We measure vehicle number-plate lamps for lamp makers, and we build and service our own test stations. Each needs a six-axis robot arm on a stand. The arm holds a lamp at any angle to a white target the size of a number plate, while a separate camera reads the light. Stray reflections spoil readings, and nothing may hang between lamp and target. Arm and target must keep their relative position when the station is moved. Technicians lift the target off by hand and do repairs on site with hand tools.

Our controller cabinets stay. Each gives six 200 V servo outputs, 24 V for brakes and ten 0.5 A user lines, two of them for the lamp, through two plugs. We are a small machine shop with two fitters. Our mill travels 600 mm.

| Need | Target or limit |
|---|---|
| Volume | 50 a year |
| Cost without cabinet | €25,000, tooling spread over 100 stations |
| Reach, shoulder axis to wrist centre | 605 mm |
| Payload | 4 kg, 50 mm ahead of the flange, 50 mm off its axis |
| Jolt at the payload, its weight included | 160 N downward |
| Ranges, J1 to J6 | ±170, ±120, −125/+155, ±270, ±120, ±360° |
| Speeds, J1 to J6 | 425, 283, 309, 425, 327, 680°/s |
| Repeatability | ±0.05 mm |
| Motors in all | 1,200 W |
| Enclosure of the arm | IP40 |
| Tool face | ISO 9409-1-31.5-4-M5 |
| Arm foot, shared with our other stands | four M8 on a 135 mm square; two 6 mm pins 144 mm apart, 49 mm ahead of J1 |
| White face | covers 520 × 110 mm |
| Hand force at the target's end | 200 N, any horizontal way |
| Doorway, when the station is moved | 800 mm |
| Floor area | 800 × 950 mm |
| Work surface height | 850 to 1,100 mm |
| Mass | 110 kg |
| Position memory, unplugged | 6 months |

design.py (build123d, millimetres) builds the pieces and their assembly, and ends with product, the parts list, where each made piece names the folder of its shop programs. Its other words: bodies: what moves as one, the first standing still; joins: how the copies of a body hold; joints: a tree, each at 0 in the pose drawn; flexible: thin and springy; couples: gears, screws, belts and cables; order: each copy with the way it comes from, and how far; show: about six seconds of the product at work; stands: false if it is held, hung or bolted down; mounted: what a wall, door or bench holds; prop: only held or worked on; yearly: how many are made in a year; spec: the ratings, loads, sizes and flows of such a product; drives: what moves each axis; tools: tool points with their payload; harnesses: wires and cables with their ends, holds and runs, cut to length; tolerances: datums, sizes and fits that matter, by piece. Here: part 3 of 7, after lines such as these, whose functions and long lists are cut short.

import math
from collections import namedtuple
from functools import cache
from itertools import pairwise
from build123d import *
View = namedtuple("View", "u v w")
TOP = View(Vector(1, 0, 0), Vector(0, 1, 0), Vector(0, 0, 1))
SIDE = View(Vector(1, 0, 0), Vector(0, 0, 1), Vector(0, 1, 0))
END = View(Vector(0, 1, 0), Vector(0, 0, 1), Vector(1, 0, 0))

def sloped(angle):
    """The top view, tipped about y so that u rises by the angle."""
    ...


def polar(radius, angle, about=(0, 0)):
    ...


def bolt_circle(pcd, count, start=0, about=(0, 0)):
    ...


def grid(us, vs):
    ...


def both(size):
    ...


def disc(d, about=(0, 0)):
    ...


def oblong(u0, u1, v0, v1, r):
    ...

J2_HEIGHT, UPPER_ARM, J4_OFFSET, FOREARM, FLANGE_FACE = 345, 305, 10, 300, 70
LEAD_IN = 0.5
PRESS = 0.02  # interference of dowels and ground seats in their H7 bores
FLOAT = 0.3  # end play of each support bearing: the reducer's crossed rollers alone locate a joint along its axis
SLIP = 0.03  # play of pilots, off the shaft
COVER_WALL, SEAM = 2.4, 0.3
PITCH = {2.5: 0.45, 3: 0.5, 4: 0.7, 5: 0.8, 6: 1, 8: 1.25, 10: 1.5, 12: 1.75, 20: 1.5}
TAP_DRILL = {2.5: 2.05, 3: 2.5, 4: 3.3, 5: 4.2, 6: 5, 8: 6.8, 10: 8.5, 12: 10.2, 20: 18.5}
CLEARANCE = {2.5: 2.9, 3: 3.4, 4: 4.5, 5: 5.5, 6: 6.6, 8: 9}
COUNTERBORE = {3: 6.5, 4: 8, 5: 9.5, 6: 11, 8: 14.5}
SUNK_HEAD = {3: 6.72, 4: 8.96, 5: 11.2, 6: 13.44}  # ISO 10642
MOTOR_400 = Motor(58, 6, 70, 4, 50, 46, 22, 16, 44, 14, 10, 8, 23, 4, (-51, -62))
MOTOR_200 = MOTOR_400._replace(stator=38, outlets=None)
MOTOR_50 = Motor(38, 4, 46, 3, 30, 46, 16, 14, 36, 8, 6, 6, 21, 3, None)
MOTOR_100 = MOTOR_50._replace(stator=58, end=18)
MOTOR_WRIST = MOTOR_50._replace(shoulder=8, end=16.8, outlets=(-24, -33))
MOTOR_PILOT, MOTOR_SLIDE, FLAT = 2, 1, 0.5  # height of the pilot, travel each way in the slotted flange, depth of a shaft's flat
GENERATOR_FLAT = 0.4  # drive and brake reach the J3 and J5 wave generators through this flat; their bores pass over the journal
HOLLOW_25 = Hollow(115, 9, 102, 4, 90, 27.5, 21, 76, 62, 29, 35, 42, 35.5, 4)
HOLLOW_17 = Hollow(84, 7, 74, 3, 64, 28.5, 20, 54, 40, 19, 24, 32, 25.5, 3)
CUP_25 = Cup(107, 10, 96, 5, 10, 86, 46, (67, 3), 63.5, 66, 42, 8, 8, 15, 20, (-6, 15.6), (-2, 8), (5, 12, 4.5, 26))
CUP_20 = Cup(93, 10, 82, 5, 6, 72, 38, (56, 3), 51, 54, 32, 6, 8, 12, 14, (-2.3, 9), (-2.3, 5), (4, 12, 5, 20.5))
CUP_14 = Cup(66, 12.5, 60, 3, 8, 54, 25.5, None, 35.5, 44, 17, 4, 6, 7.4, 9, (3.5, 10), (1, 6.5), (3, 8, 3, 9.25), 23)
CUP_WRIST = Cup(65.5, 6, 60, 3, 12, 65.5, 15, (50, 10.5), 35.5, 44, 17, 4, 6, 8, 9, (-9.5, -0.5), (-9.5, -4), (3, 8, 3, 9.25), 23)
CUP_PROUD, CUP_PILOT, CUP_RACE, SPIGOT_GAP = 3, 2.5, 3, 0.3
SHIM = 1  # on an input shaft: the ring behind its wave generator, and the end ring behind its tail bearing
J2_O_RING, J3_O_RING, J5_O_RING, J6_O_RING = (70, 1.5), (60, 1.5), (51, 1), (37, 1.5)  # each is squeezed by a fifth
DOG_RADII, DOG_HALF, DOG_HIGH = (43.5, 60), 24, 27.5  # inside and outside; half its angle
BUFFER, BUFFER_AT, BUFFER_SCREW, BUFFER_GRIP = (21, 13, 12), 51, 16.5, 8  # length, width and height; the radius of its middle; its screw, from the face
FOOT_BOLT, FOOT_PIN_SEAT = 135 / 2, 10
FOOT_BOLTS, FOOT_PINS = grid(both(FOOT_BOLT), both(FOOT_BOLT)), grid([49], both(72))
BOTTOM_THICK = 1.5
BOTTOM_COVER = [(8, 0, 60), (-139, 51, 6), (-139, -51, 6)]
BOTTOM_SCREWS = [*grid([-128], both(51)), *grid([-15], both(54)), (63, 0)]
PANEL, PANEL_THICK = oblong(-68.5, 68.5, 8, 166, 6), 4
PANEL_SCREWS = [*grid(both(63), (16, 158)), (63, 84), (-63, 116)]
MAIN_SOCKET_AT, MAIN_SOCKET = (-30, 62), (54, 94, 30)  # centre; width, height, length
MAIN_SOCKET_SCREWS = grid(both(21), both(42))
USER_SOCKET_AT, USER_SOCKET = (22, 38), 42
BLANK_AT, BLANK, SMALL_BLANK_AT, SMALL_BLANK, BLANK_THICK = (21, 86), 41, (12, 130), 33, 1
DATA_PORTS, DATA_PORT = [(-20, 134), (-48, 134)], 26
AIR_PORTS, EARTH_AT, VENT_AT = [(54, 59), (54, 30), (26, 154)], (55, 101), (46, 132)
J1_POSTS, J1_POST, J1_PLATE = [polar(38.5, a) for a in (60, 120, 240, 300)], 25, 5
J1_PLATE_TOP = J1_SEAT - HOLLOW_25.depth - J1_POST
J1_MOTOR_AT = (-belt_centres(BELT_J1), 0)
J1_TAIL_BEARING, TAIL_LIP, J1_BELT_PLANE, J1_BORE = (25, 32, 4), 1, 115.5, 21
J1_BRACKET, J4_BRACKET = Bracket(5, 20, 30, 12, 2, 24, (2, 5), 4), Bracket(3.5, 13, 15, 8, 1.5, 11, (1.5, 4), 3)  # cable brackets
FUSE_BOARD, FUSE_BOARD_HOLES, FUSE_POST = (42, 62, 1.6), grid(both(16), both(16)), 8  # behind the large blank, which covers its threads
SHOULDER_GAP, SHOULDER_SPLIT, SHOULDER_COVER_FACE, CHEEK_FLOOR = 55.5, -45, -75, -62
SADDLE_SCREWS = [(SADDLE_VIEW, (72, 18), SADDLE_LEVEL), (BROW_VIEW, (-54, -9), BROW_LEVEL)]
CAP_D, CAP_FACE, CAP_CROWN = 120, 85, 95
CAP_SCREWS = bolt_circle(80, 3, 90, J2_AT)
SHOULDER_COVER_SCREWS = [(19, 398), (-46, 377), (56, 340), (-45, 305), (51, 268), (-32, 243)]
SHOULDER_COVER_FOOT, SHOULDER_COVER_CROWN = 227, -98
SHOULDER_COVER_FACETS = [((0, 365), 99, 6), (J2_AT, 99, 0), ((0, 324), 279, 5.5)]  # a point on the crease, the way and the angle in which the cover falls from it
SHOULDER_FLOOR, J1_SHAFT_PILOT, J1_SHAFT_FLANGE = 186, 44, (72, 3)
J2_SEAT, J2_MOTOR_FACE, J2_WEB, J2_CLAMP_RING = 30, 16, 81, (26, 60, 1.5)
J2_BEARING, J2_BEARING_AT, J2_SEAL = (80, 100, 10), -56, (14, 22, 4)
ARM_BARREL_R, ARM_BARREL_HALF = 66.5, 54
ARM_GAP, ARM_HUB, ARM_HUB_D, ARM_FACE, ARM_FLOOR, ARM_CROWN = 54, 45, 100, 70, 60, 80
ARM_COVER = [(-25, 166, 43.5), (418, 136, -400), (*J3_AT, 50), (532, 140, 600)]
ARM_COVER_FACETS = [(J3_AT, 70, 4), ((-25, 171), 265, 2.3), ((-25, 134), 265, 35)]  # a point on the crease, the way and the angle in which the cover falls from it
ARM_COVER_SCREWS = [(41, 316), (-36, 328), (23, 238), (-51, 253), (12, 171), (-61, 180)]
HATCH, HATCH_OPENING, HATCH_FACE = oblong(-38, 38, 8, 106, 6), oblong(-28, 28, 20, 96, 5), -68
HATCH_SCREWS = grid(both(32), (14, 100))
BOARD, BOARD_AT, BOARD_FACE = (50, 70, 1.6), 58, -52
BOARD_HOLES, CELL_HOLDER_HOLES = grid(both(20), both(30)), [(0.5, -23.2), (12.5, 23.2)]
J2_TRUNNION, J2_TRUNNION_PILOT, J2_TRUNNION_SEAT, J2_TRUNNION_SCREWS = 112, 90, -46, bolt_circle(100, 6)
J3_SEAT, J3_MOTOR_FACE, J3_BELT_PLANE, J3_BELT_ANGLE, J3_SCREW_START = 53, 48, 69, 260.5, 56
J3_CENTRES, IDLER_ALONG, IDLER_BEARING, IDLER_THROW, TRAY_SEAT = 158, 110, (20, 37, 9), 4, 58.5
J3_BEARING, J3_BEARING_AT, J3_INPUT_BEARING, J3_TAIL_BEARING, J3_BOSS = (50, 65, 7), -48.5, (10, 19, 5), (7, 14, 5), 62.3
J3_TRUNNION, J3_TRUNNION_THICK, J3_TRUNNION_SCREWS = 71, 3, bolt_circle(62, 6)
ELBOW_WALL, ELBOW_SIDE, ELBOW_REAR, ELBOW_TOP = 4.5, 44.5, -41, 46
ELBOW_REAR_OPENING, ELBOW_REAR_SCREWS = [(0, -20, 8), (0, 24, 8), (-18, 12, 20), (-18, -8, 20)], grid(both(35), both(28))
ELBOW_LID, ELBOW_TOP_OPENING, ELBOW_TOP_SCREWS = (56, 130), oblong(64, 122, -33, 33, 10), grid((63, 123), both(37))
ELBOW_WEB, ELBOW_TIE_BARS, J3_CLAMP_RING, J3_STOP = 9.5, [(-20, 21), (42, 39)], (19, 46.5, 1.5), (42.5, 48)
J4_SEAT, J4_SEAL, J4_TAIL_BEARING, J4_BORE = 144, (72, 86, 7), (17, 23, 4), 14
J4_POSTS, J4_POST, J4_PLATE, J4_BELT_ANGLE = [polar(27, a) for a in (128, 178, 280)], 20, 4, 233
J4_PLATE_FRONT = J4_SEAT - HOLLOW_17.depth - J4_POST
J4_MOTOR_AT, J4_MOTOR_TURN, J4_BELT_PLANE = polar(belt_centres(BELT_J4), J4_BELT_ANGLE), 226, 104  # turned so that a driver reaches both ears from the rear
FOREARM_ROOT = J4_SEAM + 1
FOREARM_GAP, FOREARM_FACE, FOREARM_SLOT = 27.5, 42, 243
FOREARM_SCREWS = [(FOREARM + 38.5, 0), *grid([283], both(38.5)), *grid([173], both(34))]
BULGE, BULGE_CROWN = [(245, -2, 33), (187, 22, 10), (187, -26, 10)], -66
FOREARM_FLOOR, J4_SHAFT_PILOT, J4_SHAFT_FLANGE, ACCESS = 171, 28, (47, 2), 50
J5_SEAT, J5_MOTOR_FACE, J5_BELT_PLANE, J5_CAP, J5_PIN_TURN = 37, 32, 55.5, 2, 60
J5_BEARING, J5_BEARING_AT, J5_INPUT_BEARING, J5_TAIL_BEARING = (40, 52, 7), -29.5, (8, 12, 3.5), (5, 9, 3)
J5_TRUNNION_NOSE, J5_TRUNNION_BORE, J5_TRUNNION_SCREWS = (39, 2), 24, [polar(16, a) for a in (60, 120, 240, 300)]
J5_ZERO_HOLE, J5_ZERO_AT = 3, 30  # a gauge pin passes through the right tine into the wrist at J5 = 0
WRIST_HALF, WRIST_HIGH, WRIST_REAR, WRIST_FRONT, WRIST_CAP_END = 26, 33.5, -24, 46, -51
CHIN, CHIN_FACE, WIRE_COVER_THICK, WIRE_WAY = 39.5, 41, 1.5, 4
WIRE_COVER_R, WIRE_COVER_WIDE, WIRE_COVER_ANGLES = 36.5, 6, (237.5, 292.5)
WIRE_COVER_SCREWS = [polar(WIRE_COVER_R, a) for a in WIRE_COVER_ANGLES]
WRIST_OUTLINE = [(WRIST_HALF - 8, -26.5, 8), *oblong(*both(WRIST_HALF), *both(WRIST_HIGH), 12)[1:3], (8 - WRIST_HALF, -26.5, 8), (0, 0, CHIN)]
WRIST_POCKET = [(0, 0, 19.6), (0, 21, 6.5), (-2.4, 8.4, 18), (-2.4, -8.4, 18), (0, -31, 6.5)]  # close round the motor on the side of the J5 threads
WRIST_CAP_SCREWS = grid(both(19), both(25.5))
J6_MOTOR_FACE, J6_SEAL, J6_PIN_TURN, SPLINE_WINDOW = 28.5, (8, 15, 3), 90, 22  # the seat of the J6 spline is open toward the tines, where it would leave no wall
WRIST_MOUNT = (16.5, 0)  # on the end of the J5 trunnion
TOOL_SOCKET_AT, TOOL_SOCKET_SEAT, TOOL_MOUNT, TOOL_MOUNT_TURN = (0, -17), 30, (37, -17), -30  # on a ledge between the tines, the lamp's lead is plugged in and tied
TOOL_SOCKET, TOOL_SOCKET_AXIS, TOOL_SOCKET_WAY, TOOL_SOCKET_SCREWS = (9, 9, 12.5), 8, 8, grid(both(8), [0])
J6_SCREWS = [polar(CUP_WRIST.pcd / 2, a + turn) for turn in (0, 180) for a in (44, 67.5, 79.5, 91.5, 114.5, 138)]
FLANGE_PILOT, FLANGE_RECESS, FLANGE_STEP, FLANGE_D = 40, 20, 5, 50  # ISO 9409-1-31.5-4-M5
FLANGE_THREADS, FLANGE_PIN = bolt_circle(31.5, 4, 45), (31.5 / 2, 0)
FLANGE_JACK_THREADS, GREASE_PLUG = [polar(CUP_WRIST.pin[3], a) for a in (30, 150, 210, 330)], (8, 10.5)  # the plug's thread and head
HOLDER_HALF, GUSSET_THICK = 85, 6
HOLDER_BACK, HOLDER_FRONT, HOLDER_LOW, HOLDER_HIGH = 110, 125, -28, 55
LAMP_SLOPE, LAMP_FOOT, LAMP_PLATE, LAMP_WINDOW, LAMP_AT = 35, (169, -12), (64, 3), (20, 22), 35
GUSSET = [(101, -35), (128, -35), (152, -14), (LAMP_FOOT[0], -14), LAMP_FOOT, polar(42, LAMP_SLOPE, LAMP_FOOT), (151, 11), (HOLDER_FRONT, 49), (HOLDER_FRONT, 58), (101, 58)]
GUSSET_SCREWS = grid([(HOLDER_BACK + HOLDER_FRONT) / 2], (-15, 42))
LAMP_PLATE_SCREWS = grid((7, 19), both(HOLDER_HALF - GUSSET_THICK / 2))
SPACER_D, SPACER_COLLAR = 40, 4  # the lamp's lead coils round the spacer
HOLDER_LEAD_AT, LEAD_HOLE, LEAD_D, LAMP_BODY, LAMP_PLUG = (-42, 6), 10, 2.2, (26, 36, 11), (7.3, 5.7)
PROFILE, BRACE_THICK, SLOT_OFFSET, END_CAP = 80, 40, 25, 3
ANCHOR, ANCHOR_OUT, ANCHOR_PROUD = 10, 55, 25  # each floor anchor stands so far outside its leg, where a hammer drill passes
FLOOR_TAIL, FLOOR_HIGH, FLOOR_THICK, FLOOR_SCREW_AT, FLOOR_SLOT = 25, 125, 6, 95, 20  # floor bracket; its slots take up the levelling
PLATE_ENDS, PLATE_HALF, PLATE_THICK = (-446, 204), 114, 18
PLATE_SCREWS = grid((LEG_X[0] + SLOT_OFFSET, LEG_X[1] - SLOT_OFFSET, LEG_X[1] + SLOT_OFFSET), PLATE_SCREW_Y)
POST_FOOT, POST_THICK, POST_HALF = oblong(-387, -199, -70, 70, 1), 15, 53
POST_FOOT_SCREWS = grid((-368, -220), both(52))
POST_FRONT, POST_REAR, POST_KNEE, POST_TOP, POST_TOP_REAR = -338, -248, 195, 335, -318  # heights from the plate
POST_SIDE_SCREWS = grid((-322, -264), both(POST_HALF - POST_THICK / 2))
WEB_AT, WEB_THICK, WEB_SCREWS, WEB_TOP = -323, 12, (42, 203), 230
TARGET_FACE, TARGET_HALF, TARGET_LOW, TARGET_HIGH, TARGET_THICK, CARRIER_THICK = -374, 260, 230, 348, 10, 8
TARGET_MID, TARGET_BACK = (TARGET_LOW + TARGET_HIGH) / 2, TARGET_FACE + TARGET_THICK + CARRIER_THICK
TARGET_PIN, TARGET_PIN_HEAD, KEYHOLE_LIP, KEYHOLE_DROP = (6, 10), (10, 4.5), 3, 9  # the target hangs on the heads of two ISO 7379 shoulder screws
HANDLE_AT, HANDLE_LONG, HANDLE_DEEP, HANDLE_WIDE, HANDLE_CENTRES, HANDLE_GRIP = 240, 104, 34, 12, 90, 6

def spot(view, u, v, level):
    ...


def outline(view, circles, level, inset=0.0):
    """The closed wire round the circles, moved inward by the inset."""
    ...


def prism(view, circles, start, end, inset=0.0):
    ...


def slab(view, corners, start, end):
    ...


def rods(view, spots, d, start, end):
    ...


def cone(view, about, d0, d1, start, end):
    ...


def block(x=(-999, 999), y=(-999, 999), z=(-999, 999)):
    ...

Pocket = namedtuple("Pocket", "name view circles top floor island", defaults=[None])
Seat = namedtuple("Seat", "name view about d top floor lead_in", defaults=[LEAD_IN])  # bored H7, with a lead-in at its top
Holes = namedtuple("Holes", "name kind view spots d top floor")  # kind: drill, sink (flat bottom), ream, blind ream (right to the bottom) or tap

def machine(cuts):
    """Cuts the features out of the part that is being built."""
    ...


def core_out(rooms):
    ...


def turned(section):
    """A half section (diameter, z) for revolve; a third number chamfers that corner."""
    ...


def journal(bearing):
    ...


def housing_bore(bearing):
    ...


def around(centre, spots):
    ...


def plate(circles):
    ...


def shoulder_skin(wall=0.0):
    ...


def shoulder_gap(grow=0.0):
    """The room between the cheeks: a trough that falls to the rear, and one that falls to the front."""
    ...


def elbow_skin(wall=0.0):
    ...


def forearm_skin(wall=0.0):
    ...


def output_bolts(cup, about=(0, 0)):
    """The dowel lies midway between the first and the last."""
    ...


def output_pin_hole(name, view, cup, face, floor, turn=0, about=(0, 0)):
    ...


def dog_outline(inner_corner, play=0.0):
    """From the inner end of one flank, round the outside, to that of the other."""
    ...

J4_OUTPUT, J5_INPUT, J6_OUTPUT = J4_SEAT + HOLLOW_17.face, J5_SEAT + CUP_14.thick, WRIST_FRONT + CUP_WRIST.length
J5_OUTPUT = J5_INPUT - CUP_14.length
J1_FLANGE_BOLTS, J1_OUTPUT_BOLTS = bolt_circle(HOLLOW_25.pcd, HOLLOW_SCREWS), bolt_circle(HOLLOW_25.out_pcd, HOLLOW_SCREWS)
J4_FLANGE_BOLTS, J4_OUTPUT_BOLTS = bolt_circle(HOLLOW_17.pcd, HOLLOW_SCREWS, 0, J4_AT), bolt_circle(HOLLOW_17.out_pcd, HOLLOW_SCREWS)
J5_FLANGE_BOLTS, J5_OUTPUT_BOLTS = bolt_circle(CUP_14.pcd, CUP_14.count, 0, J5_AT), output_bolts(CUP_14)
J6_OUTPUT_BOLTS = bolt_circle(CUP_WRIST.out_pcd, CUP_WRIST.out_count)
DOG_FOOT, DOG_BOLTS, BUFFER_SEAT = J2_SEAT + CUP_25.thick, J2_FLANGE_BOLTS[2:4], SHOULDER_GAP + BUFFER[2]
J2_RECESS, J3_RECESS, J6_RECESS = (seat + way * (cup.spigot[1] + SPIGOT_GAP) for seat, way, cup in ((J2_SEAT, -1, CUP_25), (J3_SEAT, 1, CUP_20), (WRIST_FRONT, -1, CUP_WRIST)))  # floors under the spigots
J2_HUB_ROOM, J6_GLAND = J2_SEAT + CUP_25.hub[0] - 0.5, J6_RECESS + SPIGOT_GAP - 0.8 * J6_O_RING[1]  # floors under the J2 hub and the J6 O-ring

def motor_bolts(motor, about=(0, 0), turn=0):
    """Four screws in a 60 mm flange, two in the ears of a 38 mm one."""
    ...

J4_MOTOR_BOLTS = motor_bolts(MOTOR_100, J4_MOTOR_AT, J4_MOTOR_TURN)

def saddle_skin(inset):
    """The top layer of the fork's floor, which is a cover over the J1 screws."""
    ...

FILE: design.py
WRIST_CUTS = [
    Seat("J6 reducer pilot", END, (0, 0), CUP_WRIST.spigot[0], WRIST_FRONT, J6_RECESS),
    Pocket("windows beside the spline", END, oblong(*both(WRIST_HALF + 8), *both(SPLINE_WINDOW / 2), 6.5), WRIST_FRONT + 1, J6_RECESS),
    Pocket("J6 O-ring seat", END, disc(J6_O_RING[0] + 2 * J6_O_RING[1]), J6_RECESS + 1, J6_GLAND),
    Seat("J6 seal seat", END, (0, 0), J6_SEAL[1], J6_GLAND, J6_MOTOR_FACE + 1, lead_in=0.3),
    Pocket("wire cover seat", END, disc(2 * CHIN + 2), WRIST_FRONT + 1, CHIN_FACE, disc(CUP_WRIST.flange + 1)),
    Holes("screw ring threads", "tap", END, J6_SCREWS, 3, WRIST_FRONT, WRIST_FRONT - 10),
    Holes("wire cover threads", "tap", END, WIRE_COVER_SCREWS, 2.5, CHIN_FACE, CHIN_FACE - 6),
    Holes("wire way", "drill", END, [(0, 0.5 - WIRE_COVER_R)], WIRE_WAY, CHIN_FACE, J6_MOTOR_FACE - 4),
    Holes("J6 motor threads", "tap", END, motor_bolts(MOTOR_WRIST), 3, J6_MOTOR_FACE, J6_MOTOR_FACE + 7.9),
    Pocket("motor pocket", END, WRIST_POCKET, WRIST_REAR - 1, J6_MOTOR_FACE),
    Seat("J6 motor pilot", END, (0, 0), MOTOR_WRIST.pilot, J6_MOTOR_FACE, J6_MOTOR_FACE + MOTOR_PILOT + 0.2, lead_in=0),
    Holes("cap threads", "tap", END, WRIST_CAP_SCREWS, 3, WRIST_REAR, WRIST_REAR + 7),
    Seat("J5 output pilot", SIDE, (0, 0), CUP_14.out, WRIST_HALF, J5_OUTPUT),
    Holes("J5 output threads", "tap", SIDE, J5_OUTPUT_BOLTS, CUP_14.out_screw, J5_OUTPUT, J5_OUTPUT - 8),
    output_pin_hole("J5", SIDE, CUP_14, J5_OUTPUT, J5_OUTPUT - 8, J5_PIN_TURN),
    Seat("J5 trunnion seat", SIDE, (0, 0), J5_TRUNNION_NOSE[0], -WRIST_HALF, J5_TRUNNION_NOSE[1] - WRIST_HALF, lead_in=0.3),
    Pocket("way to the J6 plugs", SIDE, disc(J5_TRUNNION_BORE), 1 - WRIST_HALF, -17),
    Holes("J5 trunnion threads", "tap", SIDE, J5_TRUNNION_SCREWS, 3, J5_TRUNNION_NOSE[1] - WRIST_HALF, -17),
    Holes("J5 zero hole", "ream", SIDE, [(J5_ZERO_AT, 0)], J5_ZERO_HOLE, -WRIST_HALF, 3 - WRIST_HALF),
    Pocket("ledge for the tool socket", TOP, oblong(-15, WRIST_FRONT + 6, -WRIST_HALF - 6, TOOL_SOCKET_AT[1] + 8.5, 4.5), WRIST_HIGH + 1, TOOL_SOCKET_SEAT),
    Holes("way from the trunnion to the tool socket", "drill", TOP, [TOOL_SOCKET_AT], TOOL_SOCKET_WAY, TOOL_SOCKET_SEAT, J5_TRUNNION_BORE / 2 - 2),
    Holes("tool socket and tie mount threads", "tap", TOP, [*around(TOOL_SOCKET_AT, TOOL_SOCKET_SCREWS), TOOL_MOUNT], 3, TOOL_SOCKET_SEAT, TOOL_SOCKET_SEAT - 7),
]


def make_wrist():
    with BuildPart() as wrist:
        add(prism(END, WRIST_OUTLINE, WRIST_REAR, WRIST_FRONT))
        machine(WRIST_CUTS)
    return wrist.part


# ================================================================ Covers, cut from the skin
COVER_GRIP = 3  # under the head of each M3 cover screw


def cover_holes(view, spots, face, way):
    return [Holes("screw holes", "drill", view, spots, CLEARANCE[3], face + way * 9, face - way), Holes("screw seats", "sink", view, spots, COUNTERBORE[3] - 0.3, face + way * 40, face + way * COVER_GRIP)]


def make_shoulder_cap():
    r, rise = CAP_D / 2, CAP_CROWN - CAP_FACE
    spots = [(u, v - J2_HEIGHT) for u, v in CAP_SCREWS]
    with BuildPart() as cap:
        with BuildSketch(Plane.XY):
            with BuildLine():
                Polyline((r - 4, 0), (r, 0), (r, 1.5))
                TangentArc((r, 1.5), (r - 2, 3.8), tangent=(0, 1))
                TangentArc((0, rise), (r - 2, 3.8), tangent=(1, 0))
                Line((0, rise), (0, rise - COVER_WALL))
                TangentArc((0, rise - COVER_WALL), (r - 4, 1.6), tangent=(1, 0))
                Line((r - 4, 1.6), (r - 4, 0))
            make_face()
        revolve(axis=Axis.Y)
        add(rods(SIDE, spots, 10, 0, 5.8))
        machine(cover_holes(SIDE, spots, 0, 1))
    return cap.part


def facets(creases, crown, inset):
    """Cuts flats on the cover that is being built, which meet in its creases."""
    for at, way, fall in creases:
        facet = Plane(spot(SIDE, *at, crown), z_dir=spot(SIDE, *polar(math.tan(math.radians(fall)), way), math.copysign(1, crown)))
        split(bisect_by=facet.offset(-inset), keep=Keep.BOTTOM)


def make_shoulder_cover():
    def pillow(inset, face):
        with BuildPart() as body:
            add(shoulder_skin(inset))
            add(block(y=(face, -120), z=(SHOULDER_COVER_FOOT + SEAM + inset, 500)), mode=Mode.INTERSECT)
            facets(SHOULDER_COVER_FACETS, SHOULDER_COVER_CROWN, inset)
        return body.part
    room = pillow(COVER_WALL, -60) - rods(SIDE, SHOULDER_COVER_SCREWS, 11, -50, -120)
    with BuildPart() as cover:
        add(pillow(0.0, SHOULDER_COVER_FACE))
        core_out([room])
        machine(cover_holes(SIDE, SHOULDER_COVER_SCREWS, SHOULDER_COVER_FACE, -1))
    return cover.part


def make_saddle_cover():
    with BuildPart() as cover:
        add(saddle_skin(2 * SEAM))
        core_out(shoulder_gap())
        machine([Holes("screw hole", "drill", view, [at], CLEARANCE[3], level + 1, level - 5) for view, at, level in SADDLE_SCREWS])
    return cover.part


@cache
def make_left_arm_cover():
    def pillow(inset, top, r):
        with BuildPart() as body:
            add(prism(SIDE, ARM_COVER, ARM_FACE - 2, top, inset))
            fillet(body.faces().sort_by(Axis.Y)[-1].edges(), r)
            facets(ARM_COVER_FACETS, ARM_CROWN, inset)
        return body.part
    with BuildPart() as cover:
        add(pillow(0, ARM_CROWN, 6))
        split(bisect_by=Plane.ZX.offset(ARM_FACE))
        core_out([pillow(COVER_WALL, ARM_CROWN - COVER_WALL, 3) - [prism(SIDE, [(x, z, 5), (x + math.copysign(9, x + 15), z, 5)], 60, 90) for x, z in ARM_COVER_SCREWS]])
        machine(cover_holes(SIDE, ARM_COVER_SCREWS, ARM_FACE, 1))
    return cover.part


def make_right_arm_cover():
    with BuildPart() as cover:
        add(make_left_arm_cover())
        mirror(about=Plane.XZ, mode=Mode.REPLACE)
    return cover.part


def make_battery_hatch():
    with BuildPart() as hatch:
        add(prism(END, HATCH, HATCH_FACE, HATCH_FACE - 7))
        add(slab(SIDE, [(HATCH_FACE - 4, 0), (HATCH_FACE - 7, 39), (HATCH_FACE - 9, 39), (HATCH_FACE - 9, 0)], -50, 50), mode=Mode.SUBTRACT)
        core_out([prism(END, HATCH_OPENING, HATCH_FACE + 1, HATCH_FACE - 3)])
        machine(cover_holes(END, HATCH_SCREWS, HATCH_FACE, -1))
    return hatch.part


def make_elbow_rear_cover():
    room = (elbow_skin(COVER_WALL) & block(x=(-99, -30), y=both(41 - COVER_WALL))) - rods(END, ELBOW_REAR_SCREWS, 11, -20, -99)
    with BuildPart() as cover:
        add(elbow_skin())
        add(block(x=(-99, ELBOW_REAR), y=both(41)), mode=Mode.INTERSECT)
        core_out([room])
        machine(cover_holes(END, ELBOW_REAR_SCREWS, ELBOW_REAR, -1))
    return cover.part


def make_elbow_top_cover():
    rear, front = ELBOW_LID[0] + SEAM, ELBOW_LID[1] - SEAM
    room = (elbow_skin(COVER_WALL) & block(x=(rear + COVER_WALL, front - COVER_WALL), z=(30, 99))) - rods(TOP, ELBOW_TOP_SCREWS, 11, 20, 99)
    with BuildPart() as cover:
        add(elbow_skin())
        add(block(x=(rear, front), z=(ELBOW_TOP, 99)), mode=Mode.INTERSECT)
        core_out([room])
        machine(cover_holes(TOP, ELBOW_TOP_SCREWS, ELBOW_TOP, 1))
    return cover.part


def forearm_cover(side, bulged):
    """The right cover swells over the plugs of the J5 motor."""
    def bulge(wall):
        return Solid.make_loft([outline(SIDE, [(x - slope * (x > 200), z, r) for x, z, r in BULGE], side * y, inset + wall)
                                for y, inset, slope in ((46 - wall, -3, 0), (56, -1, 3), (-BULGE_CROWN - 3 - wall / 2, 1.5, 10), (-BULGE_CROWN - wall, 6, 17))], ruled=True)
    room = (forearm_skin(COVER_WALL) & block(x=(FOREARM_ROOT + COVER_WALL, 400), y=(side * 30, side * 99))) - rods(SIDE, FOREARM_SCREWS, 10, side * 20, side * 99)
    with BuildPart() as cover:
        add(forearm_skin())
        add(block(x=(FOREARM_ROOT, 400), y=(side * FOREARM_FACE, side * 99)), mode=Mode.INTERSECT)
        if bulged:
            add(bulge(0))
        core_out([room, *([bulge(COVER_WALL)] if bulged else [])])
        machine(cover_holes(SIDE, FOREARM_SCREWS, side * FOREARM_FACE, side))
    return cover.part


def make_left_forearm_cover():
    return forearm_cover(1, False)


def make_right_forearm_cover():
    return forearm_cover(-1, True)


def make_wrist_cap():
    with BuildPart() as cap:
        add(prism(END, WRIST_OUTLINE, WRIST_REAR, WRIST_REAR - 12))
        fillet(cap.faces().sort_by(Axis.X)[0].edges(), 3)
        add(prism(END, disc(MOTOR_WRIST.body + 7), WRIST_REAR, WRIST_CAP_END))
        fillet(cap.faces().sort_by(Axis.X)[0].edges(), 5)
        core_out([cone(END, (0, 0), MOTOR_WRIST.body + 3, MOTOR_WRIST.cap + 1, WRIST_REAR + 1, WRIST_CAP_END + COVER_WALL)])
        machine(cover_holes(END, WRIST_CAP_SCREWS, WRIST_REAR, -1))
    return cap.part


# ================================================================ Turned pieces. Sections: diameter, z and chamfer
def hollow_shaft_section(flange, pilot, pilot_long, tube, bearing, long, bore):
    return [(bore, -long, 0.6), (journal(bearing), -long, 0.4), (journal(bearing), bearing[2] - long), (tube, bearing[2] - long), (tube, -pilot_long), (pilot - SLIP, -pilot_long, LEAD_IN), (pilot - SLIP, 0),
            (flange[0], 0), (flange[0], flange[1], 0.3), (bore, flange[1], 2.5)]


def input_shaft_section(bearing, tail_bearing, cup, tail, shoulder, motor):
    """From the reducer's seat: a journal in the output flange, the wave generator's seat, a second journal and the pulley's seat."""
    d, stub, hub = journal(bearing), journal(tail_bearing), generator_bore(bearing) + PRESS
    end, neck = shoulder + INPUT_GRIP[motor.seat], tail_bearing[0] + 1.5
    return [(0, -tail), (stub, -tail, 0.4), (stub, tail_bearing[2] - tail), (neck, tail_bearing[2] - tail, 0.2), (neck, -cup.hub[1] - 2), (hub + 2, -cup.hub[1] - 2), (hub + 2, -cup.hub[1]), (hub, -cup.hub[1]),
            (hub, -cup.hub[0], 0.2), (d, -cup.hub[0]), (d, shoulder, 0.2), (motor.seat - SLIP, shoulder), (motor.seat - SLIP, end, 0.3), (0, end)]


def generator_bore(bearing):
    return bearing[0] + 1


J1_SHAFT = hollow_shaft_section(J1_SHAFT_FLANGE, J1_SHAFT_PILOT, 8, HOLLOW_25.bore - 2, J1_TAIL_BEARING, SHOULDER_FLOOR - J1_PLATE_TOP + J1_PLATE - TAIL_LIP, J1_BORE)
J4_SHAFT = hollow_shaft_section(J4_SHAFT_FLANGE, J4_SHAFT_PILOT, 6, HOLLOW_17.bore - 1, J4_TAIL_BEARING, FOREARM_FLOOR - J4_PLATE_FRONT + J4_PLATE - TAIL_LIP, J4_BORE)
J2_TRUNNION_THICK, J2_TRUNNION_NECK = ARM_BARREL_HALF + J2_TRUNNION_SEAT, J2_TRUNNION_SEAT - J2_BEARING_AT
J2_TRUNNION_SECTION = [(74, 10), (83, 5), (83, -3, 1), (J2_TRUNNION_PILOT - 2 * SLIP, -3, LEAD_IN), (J2_TRUNNION_PILOT - 2 * SLIP, 0), (J2_TRUNNION, 0, LEAD_IN), (J2_TRUNNION, J2_TRUNNION_THICK, LEAD_IN),
                       (J2_BEARING[0] + 5, J2_TRUNNION_THICK), (J2_BEARING[0] + 5, J2_TRUNNION_NECK),
                       (journal(J2_BEARING), J2_TRUNNION_NECK), (journal(J2_BEARING), J2_TRUNNION_NECK + J2_BEARING[2], LEAD_IN), (74, J2_TRUNNION_NECK + J2_BEARING[2], 1.5)]
J3_COLLAR, J5_NECK = -J3_BEARING_AT - ELBOW_SIDE, J5_BEARING[2] - J5_BEARING_AT - WRIST_HALF
J3_TRUNNION_SECTION = [(42, -4.5, 2), (J3_BEARING[0] - SLIP, -4.5, LEAD_IN), (J3_BEARING[0] - SLIP, 0), (J3_TRUNNION, 0, 0.3), (J3_TRUNNION, J3_TRUNNION_THICK, 0.3), (J3_BEARING[0] + 4, J3_TRUNNION_THICK),
                       (J3_BEARING[0] + 4, J3_COLLAR), (journal(J3_BEARING), J3_COLLAR), (journal(J3_BEARING), J3_COLLAR + J3_BEARING[2], LEAD_IN), (42, J3_COLLAR + J3_BEARING[2], 2)]
J5_TRUNNION_END = J5_NECK + 2
J5_TRUNNION_SECTION = [(J5_TRUNNION_BORE, -J5_TRUNNION_NOSE[1], 0.3), (J5_TRUNNION_NOSE[0] - SLIP, -J5_TRUNNION_NOSE[1], 0.3), (J5_TRUNNION_NOSE[0] - SLIP, 2), (journal(J5_BEARING), 3), (journal(J5_BEARING), J5_NECK),
                       (J5_BEARING[0] + 3, J5_NECK), (J5_BEARING[0] + 3, J5_TRUNNION_END, 0.3), (J5_TRUNNION_BORE, J5_TRUNNION_END, LEAD_IN)]
INPUT_GRIP = {8: 8, 6: 5}  # the length of a pulley's seat, by its diameter
J3_PULLEY_AT, J5_PULLEY_AT, J3_TAIL, J5_TAIL = J3_BOSS + 0.5, J5_INPUT + J5_CAP + 0.4, CUP_20.length - SHIM, CUP_14.length - SHIM
J3_INPUT_SHAFT = input_shaft_section(J3_INPUT_BEARING, J3_TAIL_BEARING, CUP_20, J3_TAIL, J3_PULLEY_AT - J3_SEAT, MOTOR_200)
J5_INPUT_SHAFT = input_shaft_section(J5_INPUT_BEARING, J5_TAIL_BEARING, CUP_14, J5_TAIL, J5_PULLEY_AT - J5_INPUT, MOTOR_50)
J5_CAP_SEAT, J5_CAP_BOSS = housing_bore(J5_INPUT_BEARING), SHIM - CUP_14.hub[0]  # the boss carries the bearing into the dish of the wave generator
J5_CAP_SECTION = [(J5_CAP_SEAT, J5_CAP_BOSS, 0.3), (16, J5_CAP_BOSS, 0.3), (16, -0.5), (CUP_14.teeth + 0.2 - SLIP, -0.5), (CUP_14.teeth + 0.2 - SLIP, 0), (CUP_14.flange, 0, 0.2), (CUP_14.flange, J5_CAP, 0.2),
                  (J5_INPUT_BEARING[1] - 1.2, J5_CAP), (J5_INPUT_BEARING[1] - 1.2, J5_CAP_BOSS + J5_INPUT_BEARING[2]), (J5_CAP_SEAT, J5_CAP_BOSS + J5_INPUT_BEARING[2])]
IDLER_FOOT, IDLER_FLATS, IDLER_GRIP = J3_BELT_PLANE - IDLER_BEARING[2] / 2 - TRAY_SEAT, (17, 3), 10.5  # a spanner holds the flats above the bearing while the screw is tightened
IDLER_TOP = IDLER_FOOT + IDLER_BEARING[2] + IDLER_FLATS[1]
IDLER_SECTION = [(0, 0), (IDLER_BEARING[0] + 4, 0, 0.3), (IDLER_BEARING[0] + 4, IDLER_FOOT, 0.3), (journal(IDLER_BEARING), IDLER_FOOT), (journal(IDLER_BEARING), IDLER_TOP, 0.3), (0, IDLER_TOP)]
FLANGE_THICK, FLANGE_BORE = FLANGE_FACE - J6_OUTPUT, TAP_DRILL[GREASE_PLUG[0]]
FLANGE_SECTION = [(FLANGE_BORE, -FLANGE_THICK), (CUP_WRIST.out, -FLANGE_THICK), (CUP_WRIST.out, -FLANGE_THICK - CUP_PILOT, 0.3), (FLANGE_D, -FLANGE_THICK - CUP_PILOT, 0.3), (FLANGE_D, -FLANGE_STEP, LEAD_IN),
                  (FLANGE_PILOT - 0.02, -FLANGE_STEP), (FLANGE_PILOT - 0.02, 0, LEAD_IN), (FLANGE_RECESS, 0, LEAD_IN), (FLANGE_RECESS, -FLANGE_STEP), (FLANGE_BORE, -FLANGE_STEP)]
SPACER_LONG, SPIGOT_LONG = HOLDER_BACK - FLANGE_FACE, 4
TOOL_SPIGOT = FLANGE_RECESS - 0.1  # d9, so that it enters the tool flange together with the close pin
SPACER_SECTION = [(12, -SPIGOT_LONG, LEAD_IN), (TOOL_SPIGOT, -SPIGOT_LONG, LEAD_IN), (TOOL_SPIGOT, 0), (SPACER_D, 0, LEAD_IN), (SPACER_D, SPACER_LONG - SPACER_COLLAR),
                  (FLANGE_D, SPACER_LONG - SPACER_COLLAR, 1), (FLANGE_D, SPACER_LONG, 1), (FLANGE_RECESS - SLIP, SPACER_LONG), (FLANGE_RECESS - SLIP, SPACER_LONG + SPIGOT_LONG, LEAD_IN), (12, SPACER_LONG + SPIGOT_LONG, LEAD_IN)]


def input_shaft_cuts(section, motor, bearing, cup):
    end, flat, hub_flat = section[-1][1], motor.seat / 2 - FLAT - SLIP, generator_bore(bearing) / 2 - GENERATOR_FLAT - SLIP
    return [Pocket("flat for the pulley", TOP, oblong(flat, flat + 9, -9, 9, 3.2), end + 1, end - INPUT_GRIP[motor.seat]),
            Pocket("flat for the wave generator", TOP, oblong(hub_flat, hub_flat + 14, -9, 9, 5.2), end + 1, -cup.hub[1]), Holes("end thread", "tap", TOP, [(0, 0)], motor.end_screw, end, end - 9)]


J1_SHAFT_CUTS = [Holes("screw holes", "drill", TOP, J1_OUTPUT_BOLTS, CLEARANCE[4], J1_SHAFT_FLANGE[1], -0.5)]
J4_SHAFT_CUTS = [Holes("screw holes", "drill", TOP, J4_OUTPUT_BOLTS, CLEARANCE[3], J4_SHAFT_FLANGE[1], -0.5)]
J2_TRUNNION_CUTS = [Holes("screw seats", "sink", TOP, J2_TRUNNION_SCREWS, COUNTERBORE[4], J2_TRUNNION_THICK, 3.5), Holes("screw holes", "drill", TOP, J2_TRUNNION_SCREWS, CLEARANCE[4], 3.5, -0.5)]
J3_INPUT_SHAFT_CUTS, J5_INPUT_SHAFT_CUTS = input_shaft_cuts(J3_INPUT_SHAFT, MOTOR_200, J3_INPUT_BEARING, CUP_20), input_shaft_cuts(J5_INPUT_SHAFT, MOTOR_50, J5_INPUT_BEARING, CUP_14)
J5_CAP_CUTS = [Holes("screw holes", "drill", TOP, bolt_circle(CUP_14.pcd, CUP_14.count), CLEARANCE[3], J5_CAP, -0.5)]
J5_TRUNNION_CUTS = [Holes("screw seats", "sink", TOP, J5_TRUNNION_SCREWS, 6, J5_TRUNNION_END, J5_TRUNNION_END - 3), Holes("screw holes", "drill", TOP, J5_TRUNNION_SCREWS, CLEARANCE[3], J5_TRUNNION_END - 3, -2.5),
                    Holes("tie mount thread", "tap", TOP, [WRIST_MOUNT], 3, J5_TRUNNION_END, J5_TRUNNION_END - 5)]
IDLER_CUTS = [*(Pocket("spanner flat", TOP, oblong(-10, 10, *sorted((side * IDLER_FLATS[0] / 2, side * IDLER_FLATS[0])), 3.2), IDLER_TOP + 1, IDLER_TOP - IDLER_FLATS[1]) for side in (1, -1)),
              Holes("screw seat", "sink", TOP, [(IDLER_THROW, 0)], 9, IDLER_TOP, IDLER_GRIP), Holes("screw hole", "drill", TOP, [(IDLER_THROW, 0)], CLEARANCE[5], IDLER_GRIP, -0.5)]
FLANGE_CUTS = [Holes("tool threads", "tap", TOP, FLANGE_THREADS, 5, 0, -6), Holes("pin hole", "ream", TOP, [FLANGE_PIN], 5, 0, -5),
               Holes("grease port", "tap", TOP, [(0, 0)], GREASE_PLUG[0], -FLANGE_STEP, -FLANGE_THICK - 2.7),
               Holes("screw threads", "tap", TOP, J6_OUTPUT_BOLTS, CUP_WRIST.out_screw, -FLANGE_THICK, 1.5 - FLANGE_STEP), Holes("jacking threads", "tap", TOP, FLANGE_JACK_THREADS, 3, -FLANGE_THICK, 1.1 - FLANGE_STEP),
               output_pin_hole("J6", TOP, CUP_WRIST, -FLANGE_THICK, 0.2 - FLANGE_STEP, J6_PIN_TURN)]
SPACER_CUTS = [Holes("screw holes", "drill", TOP, FLANGE_THREADS, CLEARANCE[5], 0, SPACER_LONG + 0.5), Holes("pin hole", "ream", TOP, [FLANGE_PIN], 5 - PRESS, 0, 5.5)]


def lathe_piece(section, cuts=()):
    with BuildPart() as piece:
        revolve(turned(section), axis=Axis.Z)
        machine(cuts)
    return piece.part


def make_j1_hollow_shaft():
    return lathe_piece(J1_SHAFT, J1_SHAFT_CUTS)


def make_j4_hollow_shaft():
    return lathe_piece(J4_SHAFT, J4_SHAFT_CUTS)


def make_j2_trunnion():
    return lathe_piece(J2_TRUNNION_SECTION, J2_TRUNNION_CUTS)


def make_j3_trunnion():
    with BuildPart() as trunnion:
        revolve(turned(J3_TRUNNION_SECTION), axis=Axis.Z)
        with Locations([(*s, J3_TRUNNION_THICK) for s in J3_TRUNNION_SCREWS]):
            CounterSinkHole(CLEARANCE[3] / 2, SUNK_HEAD[3] / 2, counter_sink_angle=90)
    return trunnion.part


def make_j5_trunnion():
    return lathe_piece(J5_TRUNNION_SECTION, J5_TRUNNION_CUTS)


def make_j3_input_shaft():
    return lathe_piece(J3_INPUT_SHAFT, J3_INPUT_SHAFT_CUTS)


def make_j3_idler_eccentric():
    return lathe_piece(IDLER_SECTION, IDLER_CUTS)


def make_j5_input_shaft():
    return lathe_piece(J5_INPUT_SHAFT, J5_INPUT_SHAFT_CUTS)


def make_j5_bearing_cap():
    return lathe_piece(J5_CAP_SECTION, J5_CAP_CUTS)


def make_tool_flange():
    return lathe_piece(FLANGE_SECTION, FLANGE_CUTS)


def make_holder_spacer():
    return lathe_piece(SPACER_SECTION, SPACER_CUTS)


# ================================================================ Sheet pieces, the J2 stop and the boards
PANEL_MAIN_SCREWS, PANEL_USER_SCREWS = around(MAIN_SOCKET_AT, MAIN_SOCKET_SCREWS), around(USER_SOCKET_AT, grid(both(USER_SOCKET / 2 - 5), both(USER_SOCKET / 2 - 5)))
DATA_PORT_SCREWS = grid(both(DATA_PORT / 2 - 3.5), both(DATA_PORT / 2 - 3.5))
PANEL_PORT_SCREWS = [s for port in DATA_PORTS for s in around(port, DATA_PORT_SCREWS)]
MAIN_INSERT, USER_INSERT = (34, 72), 26


def through_threads(spots, d, thick):
    return Holes("threads", "tap", TOP, spots, d, thick, -2.2 * PITCH[d])


PANEL_CUTS = [through_threads(spots, d, PANEL_THICK) for spots, d in ((PANEL_USER_SCREWS + PANEL_PORT_SCREWS + around(BLANK_AT, FUSE_BOARD_HOLES), 3), (PANEL_MAIN_SCREWS, 4), ([EARTH_AT], 5), (AIR_PORTS, 8), ([VENT_AT], 10))]
J1_PLATE_CUTS = [through_threads([*motor_bolts(MOTOR_400, J1_MOTOR_AT), J1_OUTPUT_BOLTS[0]], 4, J1_PLATE)]
J4_PLATE_CUTS = [through_threads(J4_MOTOR_BOLTS, 3, J4_PLATE)]
J1_PLATE_SEAT = Seat("bearing seat", TOP, (0, 0), housing_bore(J1_TAIL_BEARING), J1_PLATE, TAIL_LIP - FLOAT)
J4_PLATE_SEAT = Seat("bearing seat", TOP, (0, 0), housing_bore(J4_TAIL_BEARING), J4_PLATE, TAIL_LIP - FLOAT)

def make_connector_panel(cuts=PANEL_CUTS):
    with BuildPart() as panel:
        with BuildSketch():
            add(plate(PANEL))
            with Locations(PANEL_SCREWS):
                Circle(CLEARANCE[4] / 2, mode=Mode.SUBTRACT)
            with Locations(MAIN_SOCKET_AT):
                RectangleRounded(MAIN_INSERT[0] + 1, MAIN_INSERT[1] + 1, 3, mode=Mode.SUBTRACT)
            with Locations(USER_SOCKET_AT):
                Circle(USER_INSERT / 2 + 0.5, mode=Mode.SUBTRACT)
            with Locations(DATA_PORTS):
                Circle(7.5, mode=Mode.SUBTRACT)
        extrude(amount=PANEL_THICK)
        machine(cuts)
    return panel.part


def blank(size):
    with BuildPart() as piece:
        with BuildSketch():
            RectangleRounded(size, size, 2)
        extrude(amount=BLANK_THICK)
    return piece.part


def make_large_blank():
    return blank(BLANK)


def make_small_blank():
    return blank(SMALL_BLANK)


def make_wrist_wire_cover():
    with BuildPart() as cover:
        with BuildSketch():
            SlotArc(Edge.make_circle(WIRE_COVER_R, start_angle=WIRE_COVER_ANGLES[0], end_angle=WIRE_COVER_ANGLES[1]), WIRE_COVER_WIDE)
            with Locations(WIRE_COVER_SCREWS):
                Circle(CLEARANCE[2.5] / 2, mode=Mode.SUBTRACT)
        extrude(amount=WIRE_COVER_THICK, dir=(0, 0, 1))
    return cover.part


def make_bottom_cover():
    with BuildPart() as cover:
        with BuildSketch():
            add(Face(outline(TOP, BOTTOM_COVER, 0, 0.5)))
            with Locations(BOTTOM_SCREWS):
                Circle(CLEARANCE[3] / 2, mode=Mode.SUBTRACT)
        extrude(amount=BOTTOM_THICK)
    return cover.part


def motor_plate(rim, thick, posts, post_screw, motor, motor_at, bearing, cuts):
    with BuildPart() as piece:
        with BuildSketch():
            add(plate(rim))
            with Locations(posts):
                Circle(CLEARANCE[post_screw] / 2, mode=Mode.SUBTRACT)
            with Locations(motor_at):
                Circle(motor.pilot / 2 + MOTOR_SLIDE, mode=Mode.SUBTRACT)
            Circle(bearing[1] / 2 - 1, mode=Mode.SUBTRACT)
        extrude(amount=thick)
        machine(cuts)
    return piece.part


def make_j1_motor_plate(cuts=(J1_PLATE_SEAT, *J1_PLATE_CUTS)):
    ears = motor_bolts(MOTOR_400, J1_MOTOR_AT)[1:3]
    rim = [(*p, 7.5) for p in (J1_OUTPUT_BOLTS[0], *J1_POSTS[:2], *ears, *J1_POSTS[2:])]
    return motor_plate(rim, J1_PLATE, J1_POSTS, HOLLOW_25.post_screw, MOTOR_400, J1_MOTOR_AT, J1_TAIL_BEARING, cuts)


def make_j4_motor_plate(cuts=(J4_PLATE_SEAT, *J4_PLATE_CUTS)):
    low, side = J4_MOTOR_BOLTS
    rim = [(0, 0, 17), (*J4_POSTS[0], 5), (*side, 3.5), (*J4_MOTOR_AT, 19), (*low, 3.5), (*J4_POSTS[2], 5)]
    return motor_plate(rim, J4_PLATE, J4_POSTS, HOLLOW_17.post_screw, MOTOR_100, J4_MOTOR_AT, J4_TAIL_BEARING, cuts)


def bent_angle(tail, reach, high, thick, bend, wide):
    """Its foot lies on z = 0, and the back of its upright leg at x = reach."""
    with BuildPart() as angle:
        with BuildSketch(Plane.XZ) as side:
            inside = reach - thick
            Polygon((-tail, 0), (reach, 0), (reach, high), (inside, high), (inside, thick), (-tail, thick), align=None)
            fillet(side.vertices().sort_by_distance((inside, thick))[0], bend)
            fillet(side.vertices().sort_by_distance((reach, 0))[0], bend + thick)
        extrude(amount=wide / 2, both=True)
    return angle.part


def cable_bracket(b):
    """An angle whose notched tongue stands beside the loom and takes a cable tie"""
    with BuildPart() as bracket:
        add(bent_angle(b.tail, b.reach, b.high, b.thick, b.thick, b.wide))
        with Locations([(b.reach, y, b.tie) for y in both(b.wide / 2)]):
            Box(10, 2 * b.notch[0], b.notch[1], mode=Mode.SUBTRACT)
        Hole(CLEARANCE[b.screw] / 2)
    return bracket.part


def make_cable_bracket():
    return cable_bracket(J1_BRACKET)


def make_j4_cable_bracket():
    return cable_bracket(J4_BRACKET)


def make_floor_bracket():
    """It ties a leg to the floor."""
    with BuildPart() as bracket:
        add(bent_angle(FLOOR_TAIL, ANCHOR_OUT, FLOOR_HIGH, FLOOR_THICK, FLOOR_THICK, PROFILE))
        with BuildSketch(Plane.YZ):
            with Locations(grid(both(SLOT_OFFSET), [FLOOR_SCREW_AT])):
                SlotCenterToCenter(FLOOR_SLOT, CLEARANCE[8], rotation=90)
        extrude(amount=ANCHOR_OUT, mode=Mode.SUBTRACT)
        Hole(ANCHOR / 2 + 1)
    return bracket.part


def clamp_ring(cup, bore, outer, thick):
    """Hard steel under the heads of a reducer's output screws, which spreads their load on the casting"""
    with BuildPart() as piece:
        with BuildSketch():
            Circle(outer / 2)
            Circle(bore / 2, mode=Mode.SUBTRACT)
            with Locations(output_bolts(cup)):
                Circle(CLEARANCE[cup.out_screw] / 2, mode=Mode.SUBTRACT)
        extrude(amount=thick)
    return piece.part


def make_j2_clamp_ring():
    return clamp_ring(CUP_25, *J2_CLAMP_RING)


def make_j3_clamp_ring():
    return clamp_ring(CUP_20, *J3_CLAMP_RING)


DOG_CUTS = [Holes("screw holes", "drill", TOP, DOG_BOLTS, CLEARANCE[CUP_25.screw], DOG_HIGH, -0.5)]
BUFFER_CUTS = [Holes("screw seat", "sink", TOP, [(BUFFER_SCREW, 0)], COUNTERBORE[3], BUFFER[2], BUFFER_GRIP), Holes("screw hole", "drill", TOP, [(BUFFER_SCREW, 0)], CLEARANCE[3], BUFFER_GRIP, -0.5)]


def make_j2_stop_dog():
    return milled(prism(TOP, [*dog_outline(1, SLIP), (0, 0, -DOG_RADII[0])], 0, DOG_HIGH), DOG_CUTS)


def make_j2_buffer():
    face, back = (oblong(0, BUFFER[0], *both(BUFFER[1] / 2), r) for r in (0.5, 3.5))
    return milled(prism(TOP, [*back[:2], *face[2:]], 0, BUFFER[2]), BUFFER_CUTS)


def make_backup_board():
    with BuildPart() as board:
        with BuildSketch():
            Rectangle(*BOARD[:2])
            with Locations(BOARD_HOLES):
                Circle(1.6, mode=Mode.SUBTRACT)
            with Locations(CELL_HOLDER_HOLES):
                Circle(1.3, mode=Mode.SUBTRACT)
        extrude(amount=BOARD[2])
    return board.part


def make_fuse_board():
    with BuildPart() as board:
        with BuildSketch():
            Rectangle(*FUSE_BOARD[:2])
            with Locations(FUSE_BOARD_HOLES):
                Circle(1.6, mode=Mode.SUBTRACT)
        extrude(amount=FUSE_BOARD[2])
    return board.part


# ================================================================ Lamp holder
HOLDER_INSIDE, HOLDER_SEAT = HOLDER_HALF - GUSSET_THICK, HOLDER_BACK + 5
BACK_PLATE_CUTS = [
    Holes("screw seats", "sink", END, FLANGE_THREADS, COUNTERBORE[5], HOLDER_FRONT, HOLDER_SEAT),
    Holes("screw holes", "drill", END, FLANGE_THREADS, CLEARANCE[5], HOLDER_SEAT, HOLDER_BACK - 0.5),
    Seat("spigot seat", END, (0, 0), FLANGE_RECESS, HOLDER_BACK, HOLDER_BACK + SPIGOT_LONG + 0.5),
    Holes("hole for the lamp's lead", "drill", END, [HOLDER_LEAD_AT], LEAD_HOLE, HOLDER_FRONT, HOLDER_BACK - 0.5),
    *[Holes("gusset threads", "tap", SIDE, GUSSET_SCREWS, 4, side * HOLDER_INSIDE, side * (HOLDER_INSIDE - 12)) for side in (1, -1)],
]
LAMP_VIEW = sloped(LAMP_SLOPE)
LAMP_ORIGIN = spot(SIDE, *LAMP_FOOT, 0)
GUSSET_EDGE = View(*(way.rotate(Axis.X, -90) for way in LAMP_VIEW))
GUSSET_CUTS = [Holes("lamp plate threads", "tap", GUSSET_EDGE, [(LAMP_ORIGIN.dot(LAMP_VIEW.u) + u, 0) for u, v in LAMP_PLATE_SCREWS[::2]], 3, LAMP_ORIGIN.dot(LAMP_VIEW.w), LAMP_ORIGIN.dot(LAMP_VIEW.w) + 6.5)]


def make_holder_back_plate():
    with BuildPart() as back:
        add(block((HOLDER_BACK, HOLDER_FRONT), both(HOLDER_INSIDE), (HOLDER_LOW, HOLDER_HIGH)))
        machine(BACK_PLATE_CUTS)
    return back.part


def gusset(outer):
    with BuildPart() as piece:
        with BuildSketch():
            Polygon(*GUSSET, align=None)
        extrude(amount=GUSSET_THICK / 2, both=True)
        with Locations([Plane((*s, outer * GUSSET_THICK / 2), z_dir=(0, 0, outer)) for s in GUSSET_SCREWS]):
            CounterSinkHole(CLEARANCE[4] / 2, SUNK_HEAD[4] / 2, counter_sink_angle=90)
        machine(GUSSET_CUTS)
    return piece.part


def make_left_gusset():
    return gusset(-1)


def make_right_gusset():
    return gusset(1)


def make_lamp_plate(screws=LAMP_PLATE_SCREWS):
    with BuildPart() as piece:
        with BuildSketch():
            Rectangle(LAMP_PLATE[0], 2 * HOLDER_HALF, align=(Align.MIN, Align.CENTER))
            with Locations((LAMP_AT, 0)):
                RectangleRounded(*LAMP_WINDOW, 1, mode=Mode.SUBTRACT)
        extrude(amount=LAMP_PLATE[1])
        for screw in screws:
            with Locations((*screw, LAMP_PLATE[1])):
                CounterSinkHole(CLEARANCE[3] / 2, SUNK_HEAD[3] / 2, counter_sink_angle=90)
    return piece.part


def make_lamp():
    """The lamp under test: its lens fills the window, and two sprung tabs catch under the plate. Their barbs slope both ways: 9 N push it in, 15 N out."""
    (long, wide, high), edge, under = LAMP_BODY, LAMP_WINDOW[1] / 2 - 0.1, LAMP_PLATE[1] - 0.1
    tab = [(edge - 1.4, 2 - high), (edge, 2 - high), (edge, under), (edge + 0.6, under + 0.6), (edge, under + 1.7), (edge - 1.4, under + 1.7)]
    with BuildPart() as lamp:
        with BuildSketch():
            RectangleRounded(long, wide, 3)
        extrude(amount=-high)
        with BuildSketch():
            RectangleRounded(LAMP_WINDOW[0] - 0.3, LAMP_WINDOW[1] - 0.3, 1.2)
        extrude(amount=LAMP_PLATE[1] + 0.1)
        for side in (1, -1):
            add(block(both(4.8), (side * (edge - 2.6), side * (edge + 1.2)), (2 - high, 9)), mode=Mode.SUBTRACT)
            add(slab(END, [(side * y, z) for y, z in tab], *both(4)))
        sockets(END, [((0, -high / 2), LAMP_PLUG)], -long / 2, -1)
    return lamp.part


# ================================================================ Post and target, with z from the common plate
POST_INSIDE, CARRIER_FACE = POST_HALF - POST_THICK, TARGET_FACE + TARGET_THICK
POST_SIDE = [(POST_FRONT, POST_THICK), (POST_REAR, POST_THICK), (POST_REAR, POST_KNEE), (POST_TOP_REAR, POST_TOP), (POST_FRONT, POST_TOP)]
POST_GRIP = 8  # under the heads of the sunk M6 screws
TARGET_PIN_SEAT = TARGET_BACK + TARGET_PIN[1] - KEYHOLE_LIP - 0.2
WEB_SPOTS, HANDLE_SCREWS = grid([WEB_AT], WEB_SCREWS), grid(both(HANDLE_AT), both(HANDLE_CENTRES / 2))
ROBOT_PINS = [(-x, -y) for x, y in FOOT_PINS]
PLATE_CUTS = [
    Holes("robot threads", "tap", TOP, FOOT_BOLTS, 8, 0, -PLATE_THICK - 2.6),
    Holes("robot pin holes", "blind ream", TOP, ROBOT_PINS, 6 - PRESS, 0, -FOOT_PIN_SEAT),
    Holes("post threads", "tap", TOP, POST_FOOT_SCREWS, 6, 0, -13.6),
    Holes("frame threads", "tap", TOP, PLATE_SCREWS, 8, -PLATE_THICK, 12 - PLATE_THICK),
]
POST_FOOT_CUTS = [
    Holes("screw seats", "sink", TOP, POST_FOOT_SCREWS, COUNTERBORE[6], POST_THICK, POST_GRIP),
    Holes("screw holes", "drill", TOP, POST_FOOT_SCREWS + POST_SIDE_SCREWS, CLEARANCE[6], POST_THICK, -0.5),
    Holes("screw seats", "sink", TOP, POST_SIDE_SCREWS, COUNTERBORE[6], 0, POST_THICK - POST_GRIP),
]
WEB_CUTS = [Holes("threads", "tap", SIDE, WEB_SPOTS, 6, side * POST_INSIDE, side * (POST_INSIDE - 14)) for side in (1, -1)]
